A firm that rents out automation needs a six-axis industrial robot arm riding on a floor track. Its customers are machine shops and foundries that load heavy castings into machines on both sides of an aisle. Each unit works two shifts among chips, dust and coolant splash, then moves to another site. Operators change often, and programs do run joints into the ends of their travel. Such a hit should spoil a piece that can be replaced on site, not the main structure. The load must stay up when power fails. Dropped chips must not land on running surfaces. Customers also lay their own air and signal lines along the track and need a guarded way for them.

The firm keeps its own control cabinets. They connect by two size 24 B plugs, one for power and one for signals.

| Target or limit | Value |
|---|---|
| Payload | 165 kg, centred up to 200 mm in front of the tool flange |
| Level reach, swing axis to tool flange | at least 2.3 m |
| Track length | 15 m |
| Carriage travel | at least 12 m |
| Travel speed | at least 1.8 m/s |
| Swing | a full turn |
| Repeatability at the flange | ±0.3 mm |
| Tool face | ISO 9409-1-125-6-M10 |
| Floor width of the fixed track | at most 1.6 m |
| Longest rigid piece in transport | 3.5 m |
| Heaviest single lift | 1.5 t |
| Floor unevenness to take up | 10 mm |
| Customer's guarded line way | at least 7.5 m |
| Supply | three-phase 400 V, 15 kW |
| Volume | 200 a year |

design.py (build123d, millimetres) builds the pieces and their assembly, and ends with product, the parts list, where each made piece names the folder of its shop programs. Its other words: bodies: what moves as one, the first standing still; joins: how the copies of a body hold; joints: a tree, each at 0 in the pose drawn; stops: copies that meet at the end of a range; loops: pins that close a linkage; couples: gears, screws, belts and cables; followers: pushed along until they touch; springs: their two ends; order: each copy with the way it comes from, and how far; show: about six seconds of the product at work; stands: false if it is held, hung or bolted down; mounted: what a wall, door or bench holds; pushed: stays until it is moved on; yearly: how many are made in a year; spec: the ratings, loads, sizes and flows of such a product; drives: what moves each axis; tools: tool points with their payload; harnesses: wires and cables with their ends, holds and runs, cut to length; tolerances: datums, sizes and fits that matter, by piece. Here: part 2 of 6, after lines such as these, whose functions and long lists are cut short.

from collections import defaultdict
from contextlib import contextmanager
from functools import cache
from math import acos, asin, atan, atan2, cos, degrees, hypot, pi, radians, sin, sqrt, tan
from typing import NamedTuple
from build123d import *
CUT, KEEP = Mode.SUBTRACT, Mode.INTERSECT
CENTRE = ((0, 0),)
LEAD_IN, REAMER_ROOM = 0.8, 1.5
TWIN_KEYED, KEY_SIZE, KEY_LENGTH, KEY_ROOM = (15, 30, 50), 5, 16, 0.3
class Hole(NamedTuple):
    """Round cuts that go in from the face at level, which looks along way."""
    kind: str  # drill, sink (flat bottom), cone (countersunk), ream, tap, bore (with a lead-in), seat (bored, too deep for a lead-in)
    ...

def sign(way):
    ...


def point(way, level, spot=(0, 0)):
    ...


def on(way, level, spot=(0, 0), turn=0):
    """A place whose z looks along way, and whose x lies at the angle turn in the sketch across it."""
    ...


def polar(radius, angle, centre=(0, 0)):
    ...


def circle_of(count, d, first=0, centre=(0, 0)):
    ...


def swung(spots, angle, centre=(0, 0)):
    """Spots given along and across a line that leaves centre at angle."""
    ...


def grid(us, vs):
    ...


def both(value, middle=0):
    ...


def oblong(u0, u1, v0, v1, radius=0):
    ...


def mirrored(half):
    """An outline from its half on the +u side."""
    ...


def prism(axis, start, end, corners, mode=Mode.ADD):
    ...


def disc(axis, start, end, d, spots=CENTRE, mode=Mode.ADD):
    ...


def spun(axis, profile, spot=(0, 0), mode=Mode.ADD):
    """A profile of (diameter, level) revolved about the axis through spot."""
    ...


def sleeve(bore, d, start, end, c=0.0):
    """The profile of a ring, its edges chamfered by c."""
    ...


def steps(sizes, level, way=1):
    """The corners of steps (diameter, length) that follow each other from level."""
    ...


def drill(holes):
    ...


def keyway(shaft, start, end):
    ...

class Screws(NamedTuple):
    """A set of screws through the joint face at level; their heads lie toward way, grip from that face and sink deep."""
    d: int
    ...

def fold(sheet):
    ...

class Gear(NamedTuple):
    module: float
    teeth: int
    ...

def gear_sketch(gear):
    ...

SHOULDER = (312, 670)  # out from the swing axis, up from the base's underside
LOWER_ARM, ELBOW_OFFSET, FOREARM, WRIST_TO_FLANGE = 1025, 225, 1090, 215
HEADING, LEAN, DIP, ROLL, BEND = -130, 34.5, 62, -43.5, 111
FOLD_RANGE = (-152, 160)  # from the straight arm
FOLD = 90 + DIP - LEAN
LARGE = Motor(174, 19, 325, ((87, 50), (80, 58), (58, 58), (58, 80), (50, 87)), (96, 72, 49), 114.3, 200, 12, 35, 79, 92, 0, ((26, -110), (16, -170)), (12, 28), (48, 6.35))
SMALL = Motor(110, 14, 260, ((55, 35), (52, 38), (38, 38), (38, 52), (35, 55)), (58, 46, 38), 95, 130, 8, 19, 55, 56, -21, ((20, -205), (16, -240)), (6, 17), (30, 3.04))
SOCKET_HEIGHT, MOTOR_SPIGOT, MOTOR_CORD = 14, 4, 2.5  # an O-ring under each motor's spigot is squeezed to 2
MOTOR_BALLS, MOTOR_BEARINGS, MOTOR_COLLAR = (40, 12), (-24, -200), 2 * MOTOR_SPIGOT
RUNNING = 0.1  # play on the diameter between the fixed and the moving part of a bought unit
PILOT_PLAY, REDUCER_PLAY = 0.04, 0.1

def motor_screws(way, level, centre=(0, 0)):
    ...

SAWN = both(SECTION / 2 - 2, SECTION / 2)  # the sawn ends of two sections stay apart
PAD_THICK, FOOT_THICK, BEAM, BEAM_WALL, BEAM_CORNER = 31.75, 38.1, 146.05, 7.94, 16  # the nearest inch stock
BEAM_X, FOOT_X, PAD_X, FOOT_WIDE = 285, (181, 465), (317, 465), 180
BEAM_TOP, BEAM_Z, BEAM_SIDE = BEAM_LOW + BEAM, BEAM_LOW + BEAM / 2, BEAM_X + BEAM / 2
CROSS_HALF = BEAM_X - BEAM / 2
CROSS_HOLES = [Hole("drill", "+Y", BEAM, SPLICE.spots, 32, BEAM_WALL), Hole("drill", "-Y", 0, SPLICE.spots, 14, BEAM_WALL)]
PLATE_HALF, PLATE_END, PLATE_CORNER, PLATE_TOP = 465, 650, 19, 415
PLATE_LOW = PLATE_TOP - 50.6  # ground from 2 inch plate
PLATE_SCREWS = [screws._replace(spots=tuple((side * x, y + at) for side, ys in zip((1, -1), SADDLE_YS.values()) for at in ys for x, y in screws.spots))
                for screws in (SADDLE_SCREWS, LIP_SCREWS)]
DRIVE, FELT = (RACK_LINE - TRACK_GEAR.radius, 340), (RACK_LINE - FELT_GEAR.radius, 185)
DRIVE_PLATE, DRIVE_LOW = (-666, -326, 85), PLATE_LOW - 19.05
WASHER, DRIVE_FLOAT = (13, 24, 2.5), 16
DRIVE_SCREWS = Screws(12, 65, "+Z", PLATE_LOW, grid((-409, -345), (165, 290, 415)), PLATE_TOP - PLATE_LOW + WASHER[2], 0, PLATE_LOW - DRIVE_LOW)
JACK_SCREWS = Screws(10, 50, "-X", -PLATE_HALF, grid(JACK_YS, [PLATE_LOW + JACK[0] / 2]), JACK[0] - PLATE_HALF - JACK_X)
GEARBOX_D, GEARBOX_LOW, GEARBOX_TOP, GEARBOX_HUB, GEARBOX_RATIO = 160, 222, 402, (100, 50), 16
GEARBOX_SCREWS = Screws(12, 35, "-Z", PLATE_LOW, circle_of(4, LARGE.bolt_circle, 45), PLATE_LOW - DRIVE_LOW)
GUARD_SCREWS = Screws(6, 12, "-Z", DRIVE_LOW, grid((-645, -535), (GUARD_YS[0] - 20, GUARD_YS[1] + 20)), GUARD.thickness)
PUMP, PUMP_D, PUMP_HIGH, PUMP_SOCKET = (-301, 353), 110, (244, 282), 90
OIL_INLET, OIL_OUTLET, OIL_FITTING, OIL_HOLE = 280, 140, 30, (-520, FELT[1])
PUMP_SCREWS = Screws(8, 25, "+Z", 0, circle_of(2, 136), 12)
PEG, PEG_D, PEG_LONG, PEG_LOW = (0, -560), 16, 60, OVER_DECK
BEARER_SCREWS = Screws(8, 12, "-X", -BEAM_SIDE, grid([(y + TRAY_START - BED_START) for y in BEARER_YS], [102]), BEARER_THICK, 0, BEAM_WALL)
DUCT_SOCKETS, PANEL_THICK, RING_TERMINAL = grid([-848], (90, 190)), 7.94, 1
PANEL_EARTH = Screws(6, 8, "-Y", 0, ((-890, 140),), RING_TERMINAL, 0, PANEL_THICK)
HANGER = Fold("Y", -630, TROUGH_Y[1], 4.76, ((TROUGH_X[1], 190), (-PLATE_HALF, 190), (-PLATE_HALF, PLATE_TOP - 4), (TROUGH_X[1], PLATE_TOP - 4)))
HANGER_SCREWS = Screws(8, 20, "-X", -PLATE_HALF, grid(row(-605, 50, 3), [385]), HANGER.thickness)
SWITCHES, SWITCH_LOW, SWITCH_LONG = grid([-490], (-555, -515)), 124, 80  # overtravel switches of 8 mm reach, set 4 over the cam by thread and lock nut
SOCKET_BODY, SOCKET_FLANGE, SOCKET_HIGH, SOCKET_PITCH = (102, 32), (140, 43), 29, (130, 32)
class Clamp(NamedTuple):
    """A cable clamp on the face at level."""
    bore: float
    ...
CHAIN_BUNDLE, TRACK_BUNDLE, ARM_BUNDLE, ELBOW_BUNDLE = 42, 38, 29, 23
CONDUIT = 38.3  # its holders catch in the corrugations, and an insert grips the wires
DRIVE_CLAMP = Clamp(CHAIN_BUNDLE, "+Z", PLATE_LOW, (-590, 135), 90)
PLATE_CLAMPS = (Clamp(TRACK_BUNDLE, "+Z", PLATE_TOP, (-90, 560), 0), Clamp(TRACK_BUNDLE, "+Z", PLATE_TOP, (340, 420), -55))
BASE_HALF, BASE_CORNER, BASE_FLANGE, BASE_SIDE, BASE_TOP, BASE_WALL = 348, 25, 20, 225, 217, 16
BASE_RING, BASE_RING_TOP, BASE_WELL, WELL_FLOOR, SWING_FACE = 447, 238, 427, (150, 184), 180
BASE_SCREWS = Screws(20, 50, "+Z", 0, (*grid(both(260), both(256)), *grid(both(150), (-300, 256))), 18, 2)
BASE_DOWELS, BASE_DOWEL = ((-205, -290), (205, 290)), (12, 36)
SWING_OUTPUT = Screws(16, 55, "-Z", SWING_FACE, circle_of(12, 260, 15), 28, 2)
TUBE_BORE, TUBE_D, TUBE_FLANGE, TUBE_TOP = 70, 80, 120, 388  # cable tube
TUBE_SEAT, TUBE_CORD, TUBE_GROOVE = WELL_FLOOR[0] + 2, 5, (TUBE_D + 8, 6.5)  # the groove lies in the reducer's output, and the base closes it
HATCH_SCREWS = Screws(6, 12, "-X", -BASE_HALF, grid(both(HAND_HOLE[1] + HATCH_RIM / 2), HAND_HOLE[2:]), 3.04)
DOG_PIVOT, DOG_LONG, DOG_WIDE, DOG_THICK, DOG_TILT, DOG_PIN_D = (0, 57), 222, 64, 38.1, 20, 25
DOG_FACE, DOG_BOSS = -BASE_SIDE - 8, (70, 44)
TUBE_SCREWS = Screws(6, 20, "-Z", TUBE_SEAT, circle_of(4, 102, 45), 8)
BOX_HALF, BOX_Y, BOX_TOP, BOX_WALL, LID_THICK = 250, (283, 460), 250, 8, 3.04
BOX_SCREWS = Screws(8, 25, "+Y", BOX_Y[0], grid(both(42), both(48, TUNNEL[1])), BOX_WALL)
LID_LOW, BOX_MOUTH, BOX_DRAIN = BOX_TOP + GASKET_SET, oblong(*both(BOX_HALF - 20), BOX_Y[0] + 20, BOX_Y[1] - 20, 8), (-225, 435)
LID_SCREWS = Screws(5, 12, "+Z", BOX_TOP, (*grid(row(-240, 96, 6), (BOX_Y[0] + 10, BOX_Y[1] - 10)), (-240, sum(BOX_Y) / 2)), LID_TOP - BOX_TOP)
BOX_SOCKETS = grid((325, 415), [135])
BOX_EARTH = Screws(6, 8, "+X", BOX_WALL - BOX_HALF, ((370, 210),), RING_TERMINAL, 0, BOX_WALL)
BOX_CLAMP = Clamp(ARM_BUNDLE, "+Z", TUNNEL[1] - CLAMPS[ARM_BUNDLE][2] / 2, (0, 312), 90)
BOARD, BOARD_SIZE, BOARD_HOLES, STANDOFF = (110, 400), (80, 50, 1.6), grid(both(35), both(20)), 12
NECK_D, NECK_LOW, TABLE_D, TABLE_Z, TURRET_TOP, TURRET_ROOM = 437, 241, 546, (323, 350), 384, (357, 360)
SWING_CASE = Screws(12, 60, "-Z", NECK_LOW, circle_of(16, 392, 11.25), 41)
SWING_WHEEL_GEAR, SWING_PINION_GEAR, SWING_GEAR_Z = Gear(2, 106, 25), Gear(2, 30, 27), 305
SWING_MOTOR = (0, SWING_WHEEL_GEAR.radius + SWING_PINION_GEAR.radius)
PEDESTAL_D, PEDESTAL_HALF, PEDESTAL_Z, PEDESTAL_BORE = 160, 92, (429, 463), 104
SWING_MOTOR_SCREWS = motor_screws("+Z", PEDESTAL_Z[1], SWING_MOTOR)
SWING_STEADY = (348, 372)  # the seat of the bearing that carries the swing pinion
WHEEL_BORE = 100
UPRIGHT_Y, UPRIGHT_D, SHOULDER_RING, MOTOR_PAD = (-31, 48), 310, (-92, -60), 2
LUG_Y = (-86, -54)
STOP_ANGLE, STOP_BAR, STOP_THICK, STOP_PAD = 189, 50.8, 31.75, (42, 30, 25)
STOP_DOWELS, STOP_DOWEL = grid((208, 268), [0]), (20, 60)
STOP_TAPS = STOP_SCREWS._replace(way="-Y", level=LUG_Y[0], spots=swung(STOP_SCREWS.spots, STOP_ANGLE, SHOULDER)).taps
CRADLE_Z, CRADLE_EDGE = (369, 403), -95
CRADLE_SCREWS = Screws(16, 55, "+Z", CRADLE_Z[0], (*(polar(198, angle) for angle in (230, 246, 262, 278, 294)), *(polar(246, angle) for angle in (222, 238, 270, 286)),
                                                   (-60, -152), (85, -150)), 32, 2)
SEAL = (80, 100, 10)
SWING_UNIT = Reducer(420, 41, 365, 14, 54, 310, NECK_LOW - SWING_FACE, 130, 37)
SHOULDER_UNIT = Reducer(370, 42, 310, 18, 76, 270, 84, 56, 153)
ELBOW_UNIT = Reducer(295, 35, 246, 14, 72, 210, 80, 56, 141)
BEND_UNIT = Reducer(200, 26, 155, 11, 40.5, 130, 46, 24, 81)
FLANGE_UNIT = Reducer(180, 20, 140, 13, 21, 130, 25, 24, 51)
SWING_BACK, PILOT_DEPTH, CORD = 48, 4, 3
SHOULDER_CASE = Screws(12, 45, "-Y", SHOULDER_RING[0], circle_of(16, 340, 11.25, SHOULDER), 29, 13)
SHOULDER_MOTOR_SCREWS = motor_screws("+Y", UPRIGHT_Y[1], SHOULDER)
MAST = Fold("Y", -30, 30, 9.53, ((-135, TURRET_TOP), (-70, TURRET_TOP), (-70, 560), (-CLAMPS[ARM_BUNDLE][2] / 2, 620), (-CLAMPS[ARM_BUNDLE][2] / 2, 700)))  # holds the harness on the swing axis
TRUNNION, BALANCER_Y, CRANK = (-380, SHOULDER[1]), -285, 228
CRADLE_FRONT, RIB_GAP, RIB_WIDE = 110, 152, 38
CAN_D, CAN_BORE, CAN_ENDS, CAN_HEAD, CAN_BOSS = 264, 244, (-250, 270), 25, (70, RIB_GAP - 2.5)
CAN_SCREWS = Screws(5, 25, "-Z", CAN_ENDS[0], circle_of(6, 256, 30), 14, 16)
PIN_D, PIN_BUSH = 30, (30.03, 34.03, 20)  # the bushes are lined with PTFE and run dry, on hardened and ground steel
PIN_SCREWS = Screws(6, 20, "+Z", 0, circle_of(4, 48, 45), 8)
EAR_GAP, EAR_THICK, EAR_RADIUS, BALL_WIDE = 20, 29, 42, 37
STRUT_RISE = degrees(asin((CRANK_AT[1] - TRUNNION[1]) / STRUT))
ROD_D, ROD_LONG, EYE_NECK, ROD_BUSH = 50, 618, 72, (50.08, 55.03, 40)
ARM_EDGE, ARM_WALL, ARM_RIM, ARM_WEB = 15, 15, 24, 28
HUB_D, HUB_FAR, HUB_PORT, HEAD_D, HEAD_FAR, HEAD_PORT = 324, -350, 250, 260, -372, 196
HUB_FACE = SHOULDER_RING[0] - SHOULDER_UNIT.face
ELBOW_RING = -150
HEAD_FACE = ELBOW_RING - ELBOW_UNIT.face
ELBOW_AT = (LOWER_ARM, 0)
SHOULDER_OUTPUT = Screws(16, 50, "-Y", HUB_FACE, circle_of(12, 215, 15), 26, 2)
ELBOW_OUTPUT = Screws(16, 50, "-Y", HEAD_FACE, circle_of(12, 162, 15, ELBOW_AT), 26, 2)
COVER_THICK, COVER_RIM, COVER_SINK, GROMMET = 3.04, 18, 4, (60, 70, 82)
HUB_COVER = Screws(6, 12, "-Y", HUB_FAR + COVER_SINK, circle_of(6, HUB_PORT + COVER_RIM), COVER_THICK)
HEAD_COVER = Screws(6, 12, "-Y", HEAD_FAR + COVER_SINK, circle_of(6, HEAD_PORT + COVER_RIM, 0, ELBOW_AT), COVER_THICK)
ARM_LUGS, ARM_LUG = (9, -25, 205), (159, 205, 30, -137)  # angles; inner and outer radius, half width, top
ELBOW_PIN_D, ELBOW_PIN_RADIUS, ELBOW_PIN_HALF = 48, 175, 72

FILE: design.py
ELBOW_PIN = ((0, -ELBOW_PIN_HALF), (ELBOW_PIN_D - 2, -ELBOW_PIN_HALF), (ELBOW_PIN_D + 0.04, 2 - ELBOW_PIN_HALF), (ELBOW_PIN_D + 0.04, ELBOW_PIN_HALF - 2),
             (ELBOW_PIN_D - 4, ELBOW_PIN_HALF), (0, ELBOW_PIN_HALF))
ELBOW_PIN_TAP = [Hole("tap", "+Z", ELBOW_PIN_HALF, CENTRE, 16, 24)]  # for a puller
ARM_WINDOW = (742, 794, -22, 36)  # the harness comes out here
ARM_CLAMP = Clamp(CONDUIT, "+Y", HEAD_FACE + PILOT_DEPTH, (768, 75), 72)
HUB_CLAMP = Clamp(ELBOW_BUNDLE, "-Y", HUB_FACE - ARM_WEB, (72, 0), 0)
CRADLE_CLAMP = Clamp(ELBOW_BUNDLE, "-Y", BALANCER_Y - RIB_GAP - RIB_WIDE, (-10, 470), 30)

# ---------------------------------------------------------------- elbow housing and forearm: x along the forearm's axis, from over the elbow axis
ELBOW_AXIS = (0, -ELBOW_OFFSET)
HOUSING_X, HOUSING_HALF, HOUSING_LOW, HOUSING_NOSE, NOSE_D, HOUSING_WALL = (103, 231), 125, -296, 258, 272, 14
ELBOW_MOTOR_Y = -64
# A cheek as thick as the reducer's disc carries it into the gear block, and holds the stop pin
ELBOW_CHEEK, CHEEK_FILLET = ((10, -79), (HOUSING_X[1] - 4, -79, 90), (HOUSING_X[1] - 4, HOUSING_LOW + 2, 20), (52, -362)), 10
CHEEK_POCKETS, POCKET_DEPTH = (((96, -101, 7), (175, -101, 30), (207, -168, 12), (142, -168, 10)), ((152, -256, 8), (209, -256, 8), (209, -282, 8), (128, -310, 6))), 52
ELBOW_PIN_AT = polar(ELBOW_PIN_RADIUS, sum(FOLD_RANGE) / 2, ELBOW_AXIS)
ELBOW_CASE = Screws(12, 40, "-Y", ELBOW_RING, circle_of(16, 270, 11.25, ELBOW_AXIS), 22, 13)
ELBOW_MOTOR_SCREWS = motor_screws("+Y", ELBOW_MOTOR_Y, ELBOW_AXIS)
WRIST_PINION_GEAR, WRIST_WHEEL_GEAR = Gear(2, 33, 16), Gear(2, 66, 16)
MOTOR_ANGLES, MOTOR_TURN = {"Roll": 135, "Bend": 45, "Flange": -45}, -115
MOTOR_SPOTS = {axis: polar(WRIST_PINION_GEAR.radius + WRIST_WHEEL_GEAR.radius, angle) for axis, angle in MOTOR_ANGLES.items()}
GEAR_X = {"Flange": 108, "Bend": 132, "Roll": 152}
PINION_HUB, ROLL_HUB = 34, 70
BULGE_D, BULGE_END, GEAR_ROOM, PINION_ROOM = 106, 195, (160, 182), 80
MOTOR_FACE = HOUSING_X[0] - 12.7
MOTOR_PLATE = ((-125, 144), (138, 144), (150, 132), (150, -115), (125, -140), (10, -140), (-145, 5), (-145, 124))
WRIST_MOTOR_SCREWS = Screws(8, 25, "-X", MOTOR_FACE, sum((circle_of(4, SMALL.bolt_circle, MOTOR_TURN + 45, s) for s in MOTOR_SPOTS.values()), ()),
                            SMALL.flange, 0, HOUSING_X[0] - MOTOR_FACE)
MOTOR_PLATE_SCREWS = Screws(6, 25, "-X", HOUSING_X[0], (*(polar(112, a) for a in (-8, 10, 80, 98, 172, 278)), polar(96, 190), polar(96, 260)),
                            HOUSING_X[0] - MOTOR_FACE, flush=True)
PLATE_DOWELS, PLATE_DOWEL = (polar(92, -6), polar(92, 174)), (6, 20)
FOREARM_END, FOREARM_PILOT = FOREARM - 320, 150
FOREARM_SKIN = ((240, HOUSING_NOSE), (240, 275), (198, 275), (160, 337), (158, 345), (152, 346), (152, 708), (157, 710), (160, 722), (224, 755), (224, FOREARM_END))
FOREARM_CORE = ((140, FOREARM_END), (140, 735), (130, 715), (130, 345), (156, 290), (140, 275), (140, HOUSING_NOSE))
PILOT_RING = ((134, -5), (FOREARM_PILOT - 1, -5), (FOREARM_PILOT + 0.08, -4), (FOREARM_PILOT + 0.08, -0.5), (FOREARM_PILOT - 0.1, 0), (FOREARM_PILOT - 0.1, 4),
              (FOREARM_PILOT - 1, 5), (134, 5))
FOREARM_SCREWS = Screws(8, 30, "+X", HOUSING_NOSE, circle_of(20, 219, 9), 17, flush=True)
ROLL_CASE = Screws(8, 30, "+X", FOREARM_END, circle_of(16, 200, 11.25), 19, 9)
ELBOW_CLAMP = Clamp(CONDUIT, "-Y", ELBOW_RING + 14, polar(196, 255, ELBOW_AXIS), 165)
# Ball bearings: bore, outside diameter, width, grams.
BEARINGS = {"6902": (15, 28, 7, 16), "6002": (15, 32, 9, 30), "6906": (30, 47, 9, 48), "6006": (30, 55, 13, 116), "6808": (40, 52, 7, 33), "6810": (50, 65, 7, 52),
            "6010": (50, 80, 16, 260)}
# Lip seals DIN 3760: shaft, seat, width. The first three keep the oil in the elbow's gear room, the others the grease in the wrist
SEALS = {"Flange shaft seal": (20, 40, 7), "Bend gear seal": (42, 55, 7), "Roll gear seal": (ROLL_HUB, 85, 8), "Bend shaft seal": (35, 45, 7), "Bend joint seal": (40, 52, 7)}
ROLL_BEARING_X = 196

# ---------------------------------------------------------------- wrist: from the wrist centre, y along the bend axis
ROLL_RATIO, ROLL_FLANGE, ROLL_DRUM, ROLL_FACE, ROLL_PILOT = 81, (234, 28), 181, -228, 110
WRIST_SKIN = ((199, ROLL_FACE), (199, -187), (133, -187), (133, -103), (92, -88), (92, 41))
WRIST_NOSE, NOSE_BORE, BULKHEAD = WRIST_SKIN[-1][1], 72, (-86, -65)
RETAINER, RETAINER_GAP = (42, 67, 2.66), 2.5  # clamps the bend shaft's front bearing, which stands prouder of the bulkhead than its cast face can stray
BEVEL_ROOM, CORE_STOCK = (71, -26), 3  # the rooms of both bend mitre gears are cored small and machined
RETAINER_SCREWS = Screws(4, 12, "+X", BULKHEAD[1] - RETAINER_GAP, circle_of(3, 58, 90), RETAINER[2] + RETAINER_GAP)
NOSE_SCREWS = Screws(4, 10, "+X", WRIST_NOSE, circle_of(4, 81, 45), 3, flush=True)
ROLL_OUTPUT = Screws(10, 55, "+X", ROLL_FACE, circle_of(12, 160, 15), 41, flush=True)
WRIST_DISC, WRIST_DISC_Y, WRIST_BOSS = 192, (-62, -37), (66, 60)
WRIST_WEB = ((-135, 22), (-90, 43), (WRIST_NOSE - 3, 43))  # half of the web behind the disc
BARREL_PAD, BARREL_PAD_TOP = (-146, -106, *both(14)), 68  # low enough for the roll screws and the fork to pass
BEND_CASE = Screws(8, 30, "-Y", WRIST_DISC_Y[0], circle_of(16, 175, 11.25), 17, 9)
BEND_FACE = WRIST_DISC_Y[0] - BEND_UNIT.face
FORK_D, FORK_Y, FORK_RING = 229, (-125, -90.5), (150, 172)
BEND_OUTPUT = Screws(8, 20, "-Y", BEND_FACE, circle_of(16, 110, 11.25), 8, 9)
FORK_BODY = ((104, 38), (112, 41), (128, 62), (160, 62))  # half of its side view
FORK_ROOM, FORK_BOSS, PORT_PAD = 54, 68, (22, 48, (-53, 0))  # room and boss round the second mitre pair; pad for a grease plug
FLANGE_CASE = Screws(6, 25, "+X", FORK_RING[1], circle_of(16, 164, 11.25), 13, 7)
FLANGE_FACE = FORK_RING[1] + FLANGE_UNIT.face
FLANGE_THICK = WRIST_TO_FLANGE - FLANGE_FACE
FLANGE_OUTPUT = Screws(8, 20, "+Z", 0, circle_of(12, 100, 15), 9, FLANGE_THICK - 9)
# Tool flange ISO 9409-1-125-6-M10.
FLANGE_PILOT = 40
FLANGE_REGISTER, FLANGE_RECESS, FLANGE_CIRCLE = 160, 80, 125
TOOL_FLANGE = ((0, -5), (FLANGE_PILOT - 1.6, -5), (FLANGE_PILOT - PILOT_PLAY, -4.2), (FLANGE_PILOT - PILOT_PLAY, 0),
               (FLANGE_REGISTER - 2, 0), (FLANGE_REGISTER, 1), (FLANGE_REGISTER, FLANGE_THICK - 1), (FLANGE_REGISTER - 2, FLANGE_THICK),
               (FLANGE_RECESS + 2, FLANGE_THICK), (FLANGE_RECESS, FLANGE_THICK - 1), (FLANGE_RECESS, FLANGE_THICK - 8), (0, FLANGE_THICK - 8))
TOOL_HOLES = [*FLANGE_OUTPUT.holes, Hole("tap", "+Z", FLANGE_THICK, circle_of(6, FLANGE_CIRCLE, 30), 10, FLANGE_THICK),
              Hole("ream", "+Z", FLANGE_THICK, ((FLANGE_CIRCLE / 2, 0),), 10, FLANGE_THICK)]
NOSE_SEAT, NOSE_FLAT, NOSE_CORD = (NOSE_BORE + 2, 5), 38, 1.5  # the cap has a flat toward the disc, and an O-ring
NOSE_CAP = ((0, -4.8), (NOSE_SEAT[0] - 1, -4.8), (NOSE_SEAT[0] - RUNNING, -4.3), (NOSE_SEAT[0] - RUNNING, 0), (WRIST_SKIN[-1][0], 0), (WRIST_SKIN[-1][0], NOSE_SCREWS.grip),
            (0, NOSE_SCREWS.grip))
NOSE_GROOVE = (NOSE_SEAT[0] - 1.6 * NOSE_CORD, -3.2, -1.2)
SIDE_GEAR = Gear(2, 28, 14)
CROSS_SPOTS, IDLER = ((0, 0), (4 * SIDE_GEAR.radius, 0)), (2 * SIDE_GEAR.radius, 0)
CASE_Y, CASE_FLOOR, CASE_HALF, CASE_CORNER, CASE_ROOM, CASE_TOP = (64, 112), 80, 65, 28, 66, 119.94
CASE_OUTLINE = [(x, z) for z, x in mirrored([(CASE_HALF - CASE_CORNER, -CASE_HALF), (CASE_HALF, CASE_CORNER - CASE_HALF), (CASE_HALF, 139), (CASE_HALF - 10, 149)])]
CASE_SCREWS = Screws(6, 20, "+Y", CASE_Y[0], (*grid([92], both(23)), *grid([136], both(42))), 9, 39)
CASE_COVER = Screws(5, 12, "+Y", CASE_Y[1], grid((-35, 35, 105), both(48)), 2.5, CASE_TOP - CASE_Y[1] - 2.5)
# Shims by shaft: bore, outside diameter, thickness. Those behind the mitre gears are lapped to set the mesh
SHIMS = {15: (15.1, 19, 2), 30: (30.1, 35, 4), 50: (50.1, 54.5, 2)}
CIRCLIP = (14.3, 1.1, 1, 2.2, 3.6)  # DIN 471 for 15: groove, its width, thickness, back, lugs
CARTRIDGE_Y = (35, 84)
SIDE_GEAR_Y = CARTRIDGE_Y[1] + SHIMS[15][2]


class Bevel(NamedTuple):
    """A mitre gear with its apex at the origin."""
    gear: Gear
    front: float
    back: float
    hub: float
    bore: float


BEND_PINION, BEND_BEVEL = Bevel(Gear(2.5, 26, 10), 25.5, 61, 46, 30), Bevel(Gear(2.5, 26, 10), 25.5, 46, 38, 15)
SMALL_BEVEL = Bevel(Gear(2.5, 18, 10), 15.5, 33, 28, 15)  # 12 N m rated and 29 at the peak: 90 and 215 MPa in the root, 740 and 1,150 on the flank
RING_GRIP = 0.01  # interference of a bearing ring
GEAR_GRIP = 0.02  # of a keyed spur gear, which is warmed to go on; the gears that a screw holds are H7 on k6
# The 15 mm shafts end just inside their gears, so that a washer and a screw in the DIN 332 hole clamp the hub
HUB_WASHER, HUB_STAND = (5.5, 20, 3.04), 0.5
HUB_SCREW = Screws(5, 12, "+Z", -HUB_STAND, CENTRE, HUB_WASHER[2] + HUB_STAND)
# The bend pinion's teeth push it onto its shim. A set screw keeps it there, and is reached through the grease port
LOCK_LONG = (BEND_PINION.hub - BEND_PINION.bore) // 2
PINION_LOCK = Hole("tap", "-Y", -BEND_PINION.hub / 2, ((0, -PORT_PAD[2][0]),), 6, LOCK_LONG + 1)
CARTRIDGE_SEAT = BEARINGS["6902"][1] - RING_GRIP
CARTRIDGE_BORE = ((29, CARTRIDGE_Y[1]), (CARTRIDGE_SEAT, CARTRIDGE_Y[1] - 0.5), (CARTRIDGE_SEAT, CARTRIDGE_Y[1] - 7), (25, CARTRIDGE_Y[1] - 7), (25, CARTRIDGE_Y[0] + 7),
                  (CARTRIDGE_SEAT, CARTRIDGE_Y[0] + 7), (CARTRIDGE_SEAT, CARTRIDGE_Y[0] + 0.5), (29, CARTRIDGE_Y[0]))
CARTRIDGE = ((38.5, CARTRIDGE_Y[0]), (40, CARTRIDGE_Y[0] + 2), (40, CASE_Y[0] - 1), (40.05, CASE_Y[0]), (40.05, CASE_FLOOR), (44, CASE_FLOOR), (44, CARTRIDGE_Y[1]), *CARTRIDGE_BORE)
# Both cross shafts' mitre gears pass the bores that their cartridges stand in: the side case goes on and comes off with them
FORK_SEAT, BEND_BEARING_Y = 50, 44
FORK_CARTRIDGE = ((FORK_SEAT - 1.5, CARTRIDGE_Y[0]), (FORK_SEAT - 0.06, CARTRIDGE_Y[0] + 1), (FORK_SEAT - 0.06, CASE_Y[0]), (40.05, CASE_Y[0]), (40.05, CARTRIDGE_Y[1] - 2),
                  (39, CARTRIDGE_Y[1]), *CARTRIDGE_BORE)
CLIP_Y, SIDE_NOSE = SIDE_GEAR_Y + SIDE_GEAR.width, (28, KEY_LENGTH + HUB_STAND - SIDE_GEAR.width)
CLIP_GROOVE = (CIRCLIP[0], CLIP_Y, CLIP_Y + CIRCLIP[1])
CROSS_ENDS = (SMALL_BEVEL.front + HUB_STAND, SIDE_GEAR_Y + KEY_LENGTH)
CROSS_SHAFT = ((0, CROSS_ENDS[0]), (14, CROSS_ENDS[0]), (15, CROSS_ENDS[0] + 0.5), (15, CARTRIDGE_Y[0] + 7), (18, CARTRIDGE_Y[0] + 7), (18, CARTRIDGE_Y[1] - 7),
               (15, CARTRIDGE_Y[1] - 7), (15, CROSS_ENDS[1] - 0.5), (14, CROSS_ENDS[1]), (0, CROSS_ENDS[1]))
STUB_KEY = HUB_STAND + KEY_LENGTH / 2  # from a mitre gear's front to the middle of its keys
CROSS_KEYS = (SMALL_BEVEL.front + STUB_KEY, SIDE_GEAR_Y + KEY_LENGTH / 2)
IDLER_HUB = (40, SHIMS[15][2])
IDLER_Y = SIDE_GEAR_Y - IDLER_HUB[1]
IDLER_PIN = ((0, CASE_Y[0] + 1), (17, CASE_Y[0] + 1), (18.04, CASE_Y[0] + 2), (18.04, IDLER_Y), (15, IDLER_Y), (15, CLIP_Y + 2.5), (14, CLIP_Y + 3), (0, CLIP_Y + 3))


class Shaft(NamedTuple):
    """One of the three concentric shafts in the forearm: a tube, with a journal of diameter d welded into each end."""
    d: float
    body: float
    bore: float
    ends: tuple
    shoulders: tuple
    keys: tuple
    lands: tuple = (0, 0)  # the ground diameter behind a shoulder, where a seal runs

    @property
    def seams(self):
        return self.shoulders[0] + SHAFT_COLLAR, self.shoulders[1] - SHAFT_COLLAR

    def journal(self, end):
        tip, shoulder, seam, way = self.ends[end], self.shoulders[end], self.seams[end], (1, -1)[end]
        spigot, root = self.body - 2 * SHAFT_WALL - RUNNING, seam + way * SHAFT_SPIGOT
        collar = [(self.body, shoulder)]
        if land := self.lands[end]:
            collar = [(land - 1, shoulder), (land, shoulder + way), (land, shoulder + way * SEAL_LAND), (self.body, shoulder + way * SEAL_LAND)]
        return [(self.bore, tip), (self.d - 2 * LEAD_IN, tip), (self.d, tip + way * LEAD_IN), (self.d, shoulder), *collar,
                (self.body, seam - way * WELD_BEVEL), (self.body - 2 * WELD_BEVEL, seam), (spigot, seam), (spigot, root), (self.bore, root)]


SHAFT_WALL, SHAFT_COLLAR, SHAFT_SPIGOT, WELD_BEVEL, SEAL_LAND = 3, 15, 8, 2, 9  # the seams are TIG welded and dressed flush
PINION_SEAT = CARTRIDGE_Y[0] + BEARINGS["6002"][2]  # the floor of the bearing seat in the bend shaft's bevel pinion
BEND_BEARING_X = GEAR_X["Roll"] + SEALS["Bend gear seal"][2] + SHIMS[30][2]
BEND_SHOULDER = BEND_BEARING_X + BEARINGS["6006"][2]
ROLL_ENDS, BEND_ENDS = (BEND_SHOULDER + 1, FOREARM_END + 10), (GEAR_X["Bend"] + 1, FOREARM - PINION_SEAT - HUB_STAND)


def end_keys(ends):
    return ends[0] + KEY_LENGTH / 2, ends[1] - KEY_LENGTH / 2


# The flange shaft runs at 2,210 rpm at most, and would whirl at 3,350.
SHAFTS = {"Roll": Shaft(50, 53.975, 38, ROLL_ENDS, (ROLL_BEARING_X + BEARINGS["6810"][2], FOREARM_END - 12), end_keys(ROLL_ENDS)),
          "Bend": Shaft(30, 34.925, 22, BEND_ENDS, (BEND_SHOULDER, FOREARM + BULKHEAD[1] - BEARINGS["6906"][2]), end_keys(BEND_ENDS), (0, SEALS["Bend shaft seal"][0])),
          "Flange": Shaft(15, 20.638, 0, (HOUSING_X[0] - 7, FOREARM - CROSS_ENDS[0]), (GEAR_X["Flange"] + WRIST_WHEEL_GEAR.width, FOREARM - PINION_SEAT),
                          (GEAR_X["Flange"] + 5.2, FOREARM - CROSS_KEYS[0]), (SEALS["Flange shaft seal"][0], 0))}
JOURNALS = {axis: (f"{axis} rear journal", f"{axis} front journal") for axis in SHAFTS}


class Spur(NamedTuple):
    """A spur gear with its teeth from z = 0 up. The steps of the bore, of the hub under the teeth and of the nose over them are (diameter, length)."""
    gear: Gear
    bores: tuple
    hub: tuple = ()
    nose: tuple = ()
    key: float = 0

    @property
    def ends(self):
        return -sum(length for _, length in self.hub), self.gear.width + sum(length for _, length in self.nose)


def wrist_pinion(axis):
    hub = GEAR_X[axis] - MOTOR_FACE - MOTOR_COLLAR
    nose = max(GEAR_X["Bend"] - GEAR_X[axis], 0)
    return Spur(WRIST_PINION_GEAR, ((SMALL.shaft, hub + WRIST_PINION_GEAR.width + nose),), ((PINION_HUB, hub),), ((PINION_HUB, nose),) * bool(nose), SMALL.shaft)


SWING_PINION_TOP = SWING_GEAR_Z + SWING_PINION_GEAR.width - 1
SWING_HUB = ((54.5, SWING_STEADY[0] + 2 - SWING_PINION_TOP), (BEARINGS["6010"][0], 18), (49, PEDESTAL_Z[1] - MOTOR_COLLAR - SWING_STEADY[0] - 20))
ROLL_GEAR_LONG, ROLL_GEAR_SEAT = ROLL_BEARING_X - SHIMS[50][2] - GEAR_X["Roll"], BEND_SHOULDER - GEAR_X["Roll"]
BEND_GEAR_LONG, FLANGE_HUB = BEND_BEARING_X - SHIMS[30][2] - GEAR_X["Bend"], (28, GEAR_X["Flange"] - HOUSING_X[0] - SHIMS[15][2])
# All these gears are case-hardened and have their flanks ground to grade 6: the wrist's pinions run at 17 m/s, the swing's at 9.
SPURS = {
    "Swing wheel": Spur(SWING_WHEEL_GEAR, ((WHEEL_BORE, SWING_WHEEL_GEAR.width),)),
    "Swing pinion": Spur(SWING_PINION_GEAR, ((LARGE.shaft, PEDESTAL_Z[1] - MOTOR_COLLAR - SWING_GEAR_Z + 1),), SWING_HUB, key=LARGE.shaft),
    **{f"{axis} pinion": wrist_pinion(axis) for axis in SHAFTS},
    # Behind the end of its own shaft the roll gear carries the bend shaft's rear bearing and the bend gear's seal, and the bend gear the flange shaft's seal.
    "Roll gear": Spur(WRIST_WHEEL_GEAR, ((BEARINGS["6006"][1] - RING_GRIP, ROLL_GEAR_SEAT), (50 - GEAR_GRIP, ROLL_GEAR_LONG - ROLL_GEAR_SEAT)),
                      nose=((ROLL_HUB, ROLL_GEAR_LONG - WRIST_WHEEL_GEAR.width),), key=50),
    "Bend gear": Spur(WRIST_WHEEL_GEAR, (SEALS["Flange shaft seal"][1:], (30 - GEAR_GRIP, BEND_GEAR_LONG)), ((54, SEALS["Flange shaft seal"][2]),),
                      ((SEALS["Bend gear seal"][0], BEND_GEAR_LONG - WRIST_WHEEL_GEAR.width),), 30),
    "Flange gear": Spur(WRIST_WHEEL_GEAR, ((15 - GEAR_GRIP, FLANGE_HUB[1] + WRIST_WHEEL_GEAR.width),), (FLANGE_HUB,), key=15),
    "Side gear": Spur(SIDE_GEAR, ((15, SIDE_GEAR.width + SIDE_NOSE[1]),), nose=(SIDE_NOSE,), key=15),
    "Idler gear": Spur(SIDE_GEAR, ((CARTRIDGE_SEAT, 7), (25, IDLER_HUB[1]), (CARTRIDGE_SEAT, 7)), (IDLER_HUB,)),
}

# ---------------------------------------------------------------- where the links stand
TURRET = Pos(0, 0, PLATE_TOP) * Rot(0, 0, HEADING)
ARM = TURRET * Pos(point("Y", 0, SHOULDER)) * Rot(0, LEAN - 90, 0)
ELBOW = ARM * Pos(LOWER_ARM, 0, 0) * Rot(0, FOLD, 0) * Pos(0, 0, ELBOW_OFFSET)
WRIST = ELBOW * Pos(FOREARM, 0, 0) * Rot(ROLL, 0, 0)
FORK = WRIST * Rot(0, BEND, 0)
BALANCER = TURRET * Pos(point("Y", BALANCER_Y, TRUNNION)) * Rot(0, 90 - STRUT_RISE, 0)
SWING_SEAT = TURRET * on("-Z", NECK_LOW)
DOG_SEAT = TURRET * on("-Y", DOG_FACE, DOG_PIVOT, 90 + DOG_TILT)
SHOULDER_SEAT = TURRET * on("-Y", SHOULDER_RING[0], SHOULDER)
ELBOW_SEAT = ELBOW * on("-Y", ELBOW_RING, ELBOW_AXIS)
ROLL_SEAT = ELBOW * on("+X", FOREARM_END)
BEND_SEAT = WRIST * on("-Y", WRIST_DISC_Y[0])
FLANGE_SEAT = FORK * on("+X", FORK_RING[1])


def on_carriage(spots):
    return tuple(tuple((TURRET * Pos(*spot)).position)[:2] for spot in spots)


def centred(screws, level):
    """A bolt circle as the reducer has it: about z, with the heads up."""
    u, v = (sum(values) / len(screws.spots) for values in zip(*screws.spots))
    return screws._replace(way="+Z", level=level, spots=tuple((a - u, b - v) for a, b in screws.spots))


def moved(screws, way, level, centre):
    return screws._replace(way=way, level=level, spots=tuple((u + centre[0], v + centre[1]) for u, v in screws.spots))


def ring_seat(number):
    return BEARINGS[number][1] - RING_GRIP, BEARINGS[number][2]


def socket_screws(way, level, spots, wall, upright=False):
    along, over = SOCKET_PITCH[::-1 if upright else 1]
    return Screws(4, 10, way, level, sum((grid(both(along / 2, u), both(over / 2, v)) for u, v in spots), ()), 4, 0, wall)


def hub_tap(way, end):
    return HUB_SCREW._replace(way=way, level=end).taps


def ports(way, level, spots, wall, d=6):
    """Grease inlet or outlet of a gear room, for plugs DIN 906 M10x1."""
    return [Hole("tap", way, level, spots, 10, 11 if wall > 14 else wall, pitch=1), *[Hole("drill", way, level, spots, d, wall)] * (wall > 14)]


# ---------------------------------------------------------------- what is machined in plates and castings
# Holes by which the large castings are screwed to their fixtures
FIXTURE_RECESS = (16, 6)
BASE_FIXTURE = Hole("drill", "+Z", BASE_FLANGE, grid(both(315), both(305)), 9, BASE_FLANGE)
TURRET_FIXTURE = Hole("drill", "+Z", TABLE_Z[1], tuple(polar(252, angle) for angle in (25, 55, 125, 160, 193)), 9, TABLE_Z[1] - TABLE_Z[0])
CRADLE_FIXTURES = (Hole("drill", "+Z", CRADLE_Z[1], grid((-300, 80), both(55, BALANCER_Y - 60)), 9, CRADLE_Z[1] - CRADLE_Z[0]),
                   *(Hole("drill", way, BALANCER_Y + sign(way) * (RIB_GAP + RIB_WIDE), ((-320, 440), (-360, 560), (-100, 520)), 9, RIB_WIDE) for way in ("+Y", "-Y")))
CAN_VENTS = Hole("drill", "+Z", CAN_ENDS[1], circle_of(4, 112, 45), 7, CAN_HEAD)
ARM_FIXTURES = [Hole("drill", "+Y", face - 6, circle_of(4, 84, 45, spot), 9, ARM_WEB - 6) for face, spot in ((HUB_FACE, (0, 0)), (HEAD_FACE, ELBOW_AT))]
HOUSING_FIXTURE = Hole("drill", "-X", GEAR_ROOM[1], circle_of(4, 108, 45), 7, 18)
FIXTURE_PLUGS = ports("-X", GEAR_ROOM[1], HOUSING_FIXTURE.spots, 11)  # these four lie in the gear room's floor, and are plugged
ELBOW_FIXTURE = Hole("drill", "-Y", ELBOW_RING, tuple(polar(135, angle, ELBOW_AXIS) for angle in (67.5, 180, 225, 292.5)), 9, ELBOW_MOTOR_Y - 6 - ELBOW_RING)
# Zero marks: a gauge with two pins drops into a pair of seats across each joint, with the arm upright, the forearm level and the wrist straight.
# The tool flange's own pin hole is one of its pair
ZERO_SEATS = {piece: [Hole("ream", way, level, (spot,), 6, 5) for way, level, spot in seats] for piece, seats in {
    "base": [("-X", -BASE_RING / 2, (0, BASE_RING_TOP - 9))], "turret": [("-Y", -NECK_D / 2, (0, NECK_LOW + 9))],
    "arm": [("+X", LOWER_ARM + HEAD_D / 2, (HEAD_FACE - 8, 0))], "housing": [("+Z", ELBOW_UNIT.flange / 2 - ELBOW_OFFSET, (0, ELBOW_RING + 9))],
    "forearm": [("-Z", -FOREARM_SKIN[-1][0] / 2, (FOREARM_END - 7, 0))],
    "wrist": [("-Z", -WRIST_SKIN[0][0] / 2, (ROLL_FACE + 9, 0)), ("-Z", -WRIST_DISC / 2, (0, WRIST_DISC_Y[0] + 12))],
    "fork": [("-Z", -FORK_D / 2, (0, FORK_Y[1] - 9)), ("+Y", FLANGE_UNIT.flange / 2, (FORK_RING[1] - 10, 0))]}.items()}
ZERO_PIN = (194, 61)  # radius and angle
ZERO_HOLE = Hole("ream", "-Y", LUG_Y[0], (polar(*ZERO_PIN, SHOULDER),), 8, LUG_Y[1] - LUG_Y[0])
ARM_ZERO_HOLE = Hole("ream", "+Y", ARM_LUG[3], (polar(ZERO_PIN[0], ZERO_PIN[1] - 90),), ZERO_HOLE.d, 16)
# A main reducer's grease goes in on the motor's side, passes right through it and an O-ring in its output face, and leaves by the link that this face carries
SWING_PORTS = ports("+Z", TURRET_TOP, ((62, 15),), 42)
SHOULDER_PORTS = ports("+Y", UPRIGHT_Y[1] - MOTOR_PAD, ((SHOULDER[0] - 108, SHOULDER[1] + 30),), 28)
ELBOW_PORTS = ports("+Y", ELBOW_MOTOR_Y - 6, ((-101, ELBOW_AXIS[1]),), 28)
GREASE_WAY, DRAIN_DEPTH, DRAIN_RING, DRAIN_GROOVE = 8.5, 14, (10, 2), (14, 1.6)
SWING_WAY, SHOULDER_WAY, ELBOW_WAY = (0, -140), (-120, 0), (LOWER_ARM, 92)
SWING_DRAIN = [Hole("drill", "+Z", SWING_FACE, (SWING_WAY,), 6, DRAIN_DEPTH),
               *ports("-Y", -BASE_SIDE, ((0, SWING_FACE - DRAIN_DEPTH),), BASE_SIDE + SWING_WAY[1] + 8, GREASE_WAY)]
ARM_DRAINS = [Hole("drill", "+Y", HUB_FACE, (SHOULDER_WAY,), 6, DRAIN_DEPTH), Hole("drill", "+Y", HEAD_FACE, (ELBOW_WAY,), 6, DRAIN_DEPTH),
              *ports("-X", -HUB_D / 2, ((HUB_FACE - DRAIN_DEPTH, 0),), HUB_D / 2 + SHOULDER_WAY[0] + 8, GREASE_WAY),
              *ports("+Z", HEAD_D / 2, ((LOWER_ARM, HEAD_FACE - DRAIN_DEPTH),), HEAD_D / 2 - ELBOW_WAY[1] + 8, GREASE_WAY)]
# The wrist's spur gears run in oil, which is filled through the motor plate and let out at the room's far end
GEAR_ROOM_PORTS = ports("-X", MOTOR_FACE, (polar(62, 240),), HOUSING_X[0] - MOTOR_FACE)
GEAR_ROOM_DRAIN = ports("-Y", -HOUSING_HALF, ((GEAR_ROOM[1] - 12, -12),), 23)
SIDE_PORTS = ports("+Y", CASE_TOP, ((CROSS_SPOTS[0][0], 20), (CROSS_SPOTS[1][0], -20)), CASE_TOP - CASE_Y[1])
# Grease goes in at the mitre gears and comes out behind the reducer that they drive; the roll reducer is a closed unit
BEVEL_PORTS = [*ports("-Z", -PORT_PAD[1], (PORT_PAD[2],), PORT_PAD[1] - NOSE_BORE / 2), *ports("+Y", WRIST_DISC_Y[1], ((0, -66),), 13)]
FORK_PORTS = [hole for way in ("+Z", "-Z") for hole in ports(way, sign(way) * FORK_BODY[-1][1], ((138, 0),), FORK_BODY[-1][1] - FORK_ROOM / 2 + 1)]
ROLL_PORTS = [hole for way in ("-X", "-Y") for hole in ports(way, -ROLL_FLANGE[0] / 2, ((0, ROLL_FLANGE[1] / 2),), 85)]
DUCT_SOCKET_SCREWS = socket_screws("+Y", PANEL_THICK, DUCT_SOCKETS, PANEL_THICK)
PANEL_HOLES = [*DUCT_SOCKET_SCREWS.taps, *PANEL_EARTH.taps]
BOX_SOCKET_SCREWS = socket_screws("-X", -BOX_HALF, BOX_SOCKETS, BOX_WALL, upright=True)
TRUNNION_SCREWS = [moved(PIN_SCREWS, way, BALANCER_Y + sign(way) * (RIB_GAP + RIB_WIDE - 1), TRUNNION) for way in ("+Y", "-Y")]
CRANK_SCREWS = moved(PIN_SCREWS, "-Y", BALANCER_Y - EAR_GAP - EAR_THICK + 1, (0, CRANK))
MAST_SCREWS = Screws(8, 25, "+Z", MAST.line[1][1], grid([-115], both(17)), MAST.thickness)
MAST_CLAMP = Clamp(ARM_BUNDLE, "+X", MAST.line[-1][0], (0, 680), 90)
MAST_HOLES = MAST_CLAMP.screws._replace(through=MAST.thickness).taps
CARRIAGE_HOLES = [*(screws.holes[0] for screws in PLATE_SCREWS), Hole("drill", "+Z", PLATE_TOP, DRIVE_SCREWS.spots, DRIVE_FLOAT, PLATE_TOP - PLATE_LOW),
                  *JACK_SCREWS.taps, *HANGER_SCREWS.taps, *moved(PUMP_SCREWS, "+Z", PLATE_TOP, PUMP).taps,
                  *BASE_SCREWS._replace(level=PLATE_TOP, spots=on_carriage(BASE_SCREWS.spots)).taps, *(c.screws.taps[0] for c in PLATE_CLAMPS),
                  Hole("ream", "+Z", PLATE_TOP, on_carriage(BASE_DOWELS), BASE_DOWEL[0], PLATE_TOP - PLATE_LOW),
                  Hole("ream", "+Z", PLATE_TOP, (PEG,), PEG_D, PLATE_TOP - PLATE_LOW)]

DRIVE_HOLES = [Hole("bore", "+Z", PLATE_LOW, (DRIVE,), GEARBOX_D, PLATE_LOW - DRIVE_LOW), *DRIVE_SCREWS.taps, *DRIVE_CLAMP.screws.taps,
               *moved(GEARBOX_SCREWS, "+Z", DRIVE_LOW, DRIVE).holes, Hole("cone", "+Z", PLATE_LOW, (OIL_HOLE,), 22, PLATE_LOW - DRIVE_LOW, core=17.5),
               *(Hole("tap", "+Z", PLATE_LOW, spots, d, PLATE_LOW - DRIVE_LOW) for spots, d in ((GUARD_SCREWS.spots, GUARD_SCREWS.d), ((FELT,), 10)))]
HANGER_HOLES = [Hole("tap", "+Z", HANGER.line[0][1] + HANGER.thickness, SWITCHES, 12, HANGER.thickness, pitch=1)]
BASE_HOLES = [Hole("bore", "+Z", WELL_FLOOR[1], CENTRE, SWING_UNIT.output, PILOT_DEPTH, core=TUBE_D - 8), *BASE_SCREWS.holes,
              *(Hole("ream", "-Z", 0, (spot,), BASE_DOWEL[0] + room, BASE_FLANGE) for spot, room in zip(BASE_DOWELS, (0.1, 0.5))), *SWING_OUTPUT.holes,
              Hole("sink", "-Z", WELL_FLOOR[0], CENTRE, TUBE_FLANGE + 4, TUBE_SEAT - WELL_FLOOR[0], core=TUBE_D - 8),
              Hole("bore", "-Z", TUBE_SEAT, CENTRE, TUBE_D, SWING_FACE - TUBE_SEAT, core=TUBE_D - 8), *TUBE_SCREWS.taps, *BOX_SCREWS.taps, BASE_FIXTURE,
              *HATCH_SCREWS.taps, Hole("ream", "-Y", DOG_FACE, (DOG_PIVOT,), DOG_PIN_D, DOG_BOSS[1]), *ZERO_SEATS["base"], *SWING_DRAIN]
BOARD_SPOTS = tuple((BOARD[0] + u, BOARD[1] + v) for u, v in BOARD_HOLES)
BOX_HOLES = [*LID_SCREWS.taps, Hole("drill", "-Y", BOX_Y[0], BOX_SCREWS.spots, 9, BOX_WALL), *BOX_SOCKET_SCREWS.taps, *BOX_EARTH.taps, *BOX_CLAMP.screws.taps,
             Hole("drill", "-Z", 3, (BOX_DRAIN,), 5, BOX_WALL)]
TURRET_HOLES = [Hole("bore", "-Z", NECK_LOW, CENTRE, SWING_UNIT.pilot, SWING_UNIT.tail + 1, core=TURRET_ROOM[0]), *SWING_CASE.taps,
                Hole("bore", "-Z", TURRET_ROOM[1], CENTRE, SEAL[1], SEAL[2] + 1, core=TUBE_D + 8),
                Hole("bore", "+Z", PEDESTAL_Z[1], (SWING_MOTOR,), LARGE.pilot, MOTOR_SPIGOT + 2, core=PEDESTAL_BORE), *SWING_MOTOR_SCREWS.taps,
                *CRADLE_SCREWS.taps, *MAST_SCREWS.taps, *SWING_PORTS, *SHOULDER_PORTS,
                Hole("bore", "-Y", SHOULDER_RING[0], (SHOULDER,), SHOULDER_UNIT.pilot, SHOULDER_UNIT.tail + 1, core=270), *SHOULDER_CASE.taps,
                *STOP_TAPS, Hole("ream", "-Y", LUG_Y[0], swung(STOP_DOWELS, STOP_ANGLE, SHOULDER), STOP_DOWEL[0], LUG_Y[1] - LUG_Y[0]), ZERO_HOLE, *ZERO_SEATS["turret"], TURRET_FIXTURE,
                Hole("seat", "+Z", SWING_STEADY[1], (SWING_MOTOR,), BEARINGS["6010"][1], SWING_STEADY[1] - SWING_STEADY[0], above=2, core=76),
                Hole("bore", "+Y", UPRIGHT_Y[1], (SHOULDER,), LARGE.pilot, MOTOR_SPIGOT + 2, core=PEDESTAL_BORE), *SHOULDER_MOTOR_SCREWS.taps]
CRADLE_HOLES = [*CRADLE_SCREWS.holes, *CRADLE_CLAMP.screws.taps, *CRADLE_FIXTURES,
                *(h for s in TRUNNION_SCREWS for h in (Hole("sink", s.way, s.level + sign(s.way), (TRUNNION,), 66, 1),
                                                       Hole("bore", s.way, s.level, (TRUNNION,), PIN_D, RIB_WIDE), *s.taps))]
CAN_HOLES = [Hole("bore", "+Z", CAN_ENDS[1], CENTRE, round(ROD_BUSH[1]), ROD_BUSH[2] + 1), *CAN_SCREWS.taps, CAN_VENTS,
             *(Hole("bore", way, sign(way) * CAN_BOSS[1], CENTRE, round(PIN_BUSH[1]), PIN_BUSH[2] + 2) for way in ("+Y", "-Y"))]
ARM_HOLES = [Hole("bore", "+Y", HUB_FACE + PILOT_DEPTH, CENTRE, SHOULDER_UNIT.output, PILOT_DEPTH, core=150),
             Hole("bore", "+Y", HEAD_FACE + PILOT_DEPTH, (ELBOW_AT,), ELBOW_UNIT.output, PILOT_DEPTH, core=110), *ARM_CLAMP.screws.taps, *HUB_CLAMP.screws.taps,
             Hole("sink", "-Y", HUB_FAR, CENTRE, HUB_PORT + 2 * COVER_RIM + 2, COVER_SINK, core=HUB_PORT),
             Hole("sink", "-Y", HEAD_FAR, (ELBOW_AT,), HEAD_PORT + 2 * COVER_RIM + 2, COVER_SINK, core=HEAD_PORT),
             *SHOULDER_OUTPUT.holes, *ELBOW_OUTPUT.holes, *HUB_COVER.taps, *HEAD_COVER.taps,
             Hole("sink", "-Y", CRANK_SCREWS.level - 1, ((0, CRANK),), 66, 1),
             Hole("bore", "-Y", CRANK_SCREWS.level, ((0, CRANK),), PIN_D, 2 * (EAR_GAP + EAR_THICK)), *CRANK_SCREWS.taps, *ARM_FIXTURES, ARM_ZERO_HOLE,
             *ZERO_SEATS["arm"], *ARM_DRAINS]
HOUSING_HOLES = [Hole("bore", "-Y", ELBOW_RING, (ELBOW_AXIS,), ELBOW_UNIT.pilot, ELBOW_UNIT.tail + 1, core=220), *ELBOW_CASE.taps, *ELBOW_CLAMP.screws.taps,
                 Hole("bore", "-Y", ELBOW_RING, (ELBOW_PIN_AT,), ELBOW_PIN_D, ELBOW_PIN_HALF),
                 Hole("bore", "+Y", ELBOW_MOTOR_Y, (ELBOW_AXIS,), LARGE.pilot, MOTOR_SPIGOT + 2, core=PEDESTAL_BORE), *ELBOW_MOTOR_SCREWS.taps,
                 Hole("bore", "+X", HOUSING_NOSE, CENTRE, FOREARM_PILOT, 6, core=140), *FOREARM_SCREWS.taps,
                 Hole("sink", "-X", GEAR_ROOM[1], CENTRE, ROLL_HUB + 8, ROLL_BEARING_X - GEAR_ROOM[1], core=58),
                 Hole("bore", "-X", GEAR_ROOM[1], CENTRE, SEALS["Roll gear seal"][1], SEALS["Roll gear seal"][2] + 1, core=ROLL_HUB + 8),
                 Hole("bore", "-X", ROLL_BEARING_X, CENTRE, *ring_seat("6810"), core=58), *MOTOR_PLATE_SCREWS.taps, *GEAR_ROOM_DRAIN,
                 Hole("ream", "-X", HOUSING_X[0], PLATE_DOWELS, PLATE_DOWEL[0], 12), *ELBOW_PORTS, HOUSING_FIXTURE, *FIXTURE_PLUGS, ELBOW_FIXTURE, *ZERO_SEATS["housing"]]
MOTOR_PLATE_HOLES = [Hole("sink", "-X", MOTOR_FACE, tuple(MOTOR_SPOTS.values()), 84, HOUSING_X[0] - MOTOR_FACE),
                     Hole("bore", "-X", MOTOR_FACE, tuple(MOTOR_SPOTS.values()), SMALL.pilot, MOTOR_SPIGOT + 2, core=84), *WRIST_MOTOR_SCREWS.taps,
                     *MOTOR_PLATE_SCREWS.holes, Hole("bore", "+X", HOUSING_X[0], CENTRE, BEARINGS["6902"][1], BEARINGS["6902"][2] + 1), Hole("sink", "+X", HOUSING_X[0], CENTRE, 24, 9),
                     Hole("ream", "+X", HOUSING_X[0], PLATE_DOWELS, PLATE_DOWEL[0] + 0.03, HOUSING_X[0] - MOTOR_FACE), *GEAR_ROOM_PORTS]
FOREARM_HOLES = [Hole("bore", "-X", HOUSING_NOSE, CENTRE, FOREARM_PILOT, 6, core=140), *FOREARM_SCREWS.holes,
                 Hole("bore", "+X", FOREARM_END, CENTRE, FOREARM_PILOT, 11, core=140), *ROLL_CASE.taps, *ZERO_SEATS["forearm"]]
WRIST_HOLES = [Hole("bore", "-X", ROLL_FACE, CENTRE, ROLL_PILOT, 5, core=100), *ROLL_OUTPUT.holes,
               Hole("seat", "+X", WRIST_NOSE, CENTRE, *NOSE_SEAT, core=NOSE_BORE), *NOSE_SCREWS.taps, *BEVEL_PORTS, *ZERO_SEATS["wrist"],
               Hole("seat", "+X", WRIST_NOSE, CENTRE, NOSE_BORE, WRIST_NOSE - BULKHEAD[1] + 1, core=NOSE_BORE - 2 * CORE_STOCK),
               Hole("sink", "-Y", WRIST_DISC_Y[0], CENTRE, BEVEL_ROOM[0], BEVEL_ROOM[1] - WRIST_DISC_Y[0], core=BEVEL_ROOM[0] - 2 * CORE_STOCK),
               Hole("seat", "+X", BULKHEAD[1], CENTRE, *ring_seat("6906"), core=40), *RETAINER_SCREWS.taps,
               Hole("seat", "+X", BULKHEAD[1] - BEARINGS["6906"][2], CENTRE, SEALS["Bend shaft seal"][1], SEALS["Bend shaft seal"][2] + 0.5, core=40),
               Hole("bore", "-Y", WRIST_DISC_Y[0], CENTRE, BEND_UNIT.pilot, BEND_UNIT.tail + 1, core=BEVEL_ROOM[0]), *BEND_CASE.taps,
               Hole("bore", "+Y", WRIST_BOSS[1], CENTRE, BEARINGS["6808"][1], 38, core=46)]
FORK_HOLES = [Hole("seat", "+Y", BEND_FACE + 3, CENTRE, BEND_UNIT.output, 3, core=70), *BEND_OUTPUT.holes,
              Hole("bore", "+Y", CASE_Y[0], CROSS_SPOTS[1:], FORK_SEAT, CASE_Y[0] - CARTRIDGE_Y[0]), *CASE_SCREWS.taps, *FORK_PORTS, *ZERO_SEATS["fork"],
              Hole("bore", "+X", FORK_RING[1], CENTRE, FLANGE_UNIT.pilot, FLANGE_UNIT.tail + 1, core=FORK_ROOM), *FLANGE_CASE.taps]
CASE_HOLES = [Hole("sink", "+Y", CASE_Y[1], (*CROSS_SPOTS, IDLER), CASE_ROOM, CASE_Y[1] - CASE_FLOOR),
              Hole("bore", "+Y", CASE_FLOOR, CROSS_SPOTS, 40, CASE_FLOOR - CASE_Y[0]), Hole("bore", "+Y", CASE_FLOOR, (IDLER,), 18, CASE_FLOOR - CASE_Y[0]),
              *CASE_SCREWS.holes, *CASE_COVER.taps]
COVER_HOLES = [*CASE_COVER.holes, *SIDE_PORTS]
CROSS_TAPS, JOURNAL_TAP = [*hub_tap("-Z", CROSS_ENDS[0]), *hub_tap("+Z", CROSS_ENDS[1])], hub_tap("+Z", SHAFTS["Flange"].ends[1])


# ---------------------------------------------------------------- families of pieces
def turned(profile, holes=()):
    with BuildPart() as part:
        spun("Z", profile)
        drill(holes)
    return part.part


def plain_ring(bore, d, thick):
    return turned(sleeve(bore, d, 0, thick))


def plate(axis, start, end, corners, holes=()):
    with BuildPart() as part:
        prism(axis, start, end, corners)
        drill(holes)
    return part.part


def folded(sheet, holes=()):
    with BuildPart() as part:
        fold(sheet)
        drill(holes)
    return part.part


def box_tube(axis, start, end, centre, size, wall, holes=()):
    (u, v), (wide, high) = centre, size
    with BuildPart() as part:
        prism(axis, start, end, oblong(*both(wide / 2, u), *both(high / 2, v), 2 * wall))
        prism(axis, start, end, oblong(*both(wide / 2 - wall, u), *both(high / 2 - wall, v), wall), CUT)
        drill(holes)
    return part.part


def gear_blank(spur, rim):
    """The profile with the diameter rim where the teeth stand."""
    low, top = spur.ends
    outside = [*steps(spur.hub, 0, -1)[::-1], *steps(((rim, spur.gear.width), *spur.nose), 0)]
    if spur.nose:
        outside[-1:] = (spur.nose[-1][0], top - 1), (spur.nose[-1][0] - 1, top)
    (first, _), *between, (last, _) = steps(spur.bores, low)
    return [*outside, (last + 1, top), (last, top - 0.5), *between[::-1], (first, low + 0.5), (first + 1, low)]


def spur_gear(name, holes=()):
    spur = SPURS[name]
    with BuildPart() as part:
        extrude(gear_sketch(spur.gear), spur.gear.width)
        disc("Z", 0, spur.gear.width, 1.7 * spur.gear.radius, mode=CUT)
        spun("Z", gear_blank(spur, 1.75 * spur.gear.radius))
        if spur.key:
            keyway(spur.key, *spur.ends)
        drill(holes)
    return part.part


def helical_gear(gear, bore, holes=()):
    twist = degrees(gear.width * tan(radians(gear.helix)) / gear.radius)
    with BuildPart() as part:
        add(Solid.extrude_linear_with_rotation(gear_sketch(gear).face(), (0, 0, 0), (0, 0, gear.width), twist))
        disc("Z", 0, gear.width, bore, mode=CUT)
        drill(holes)
    return part.part


# ---------------------------------------------------------------- bed
def make_beam():
    return box_tube("Y", *SAWN, (-BEAM_X, BEAM_Z), (BEAM, BEAM), BEAM_WALL, BEARER_SCREWS.taps)


def make_cross_member():
    return box_tube("X", *both(CROSS_HALF), (BEAM / 2, BEAM_Z), (BEAM, BEAM), BEAM_WALL, CROSS_HOLES)
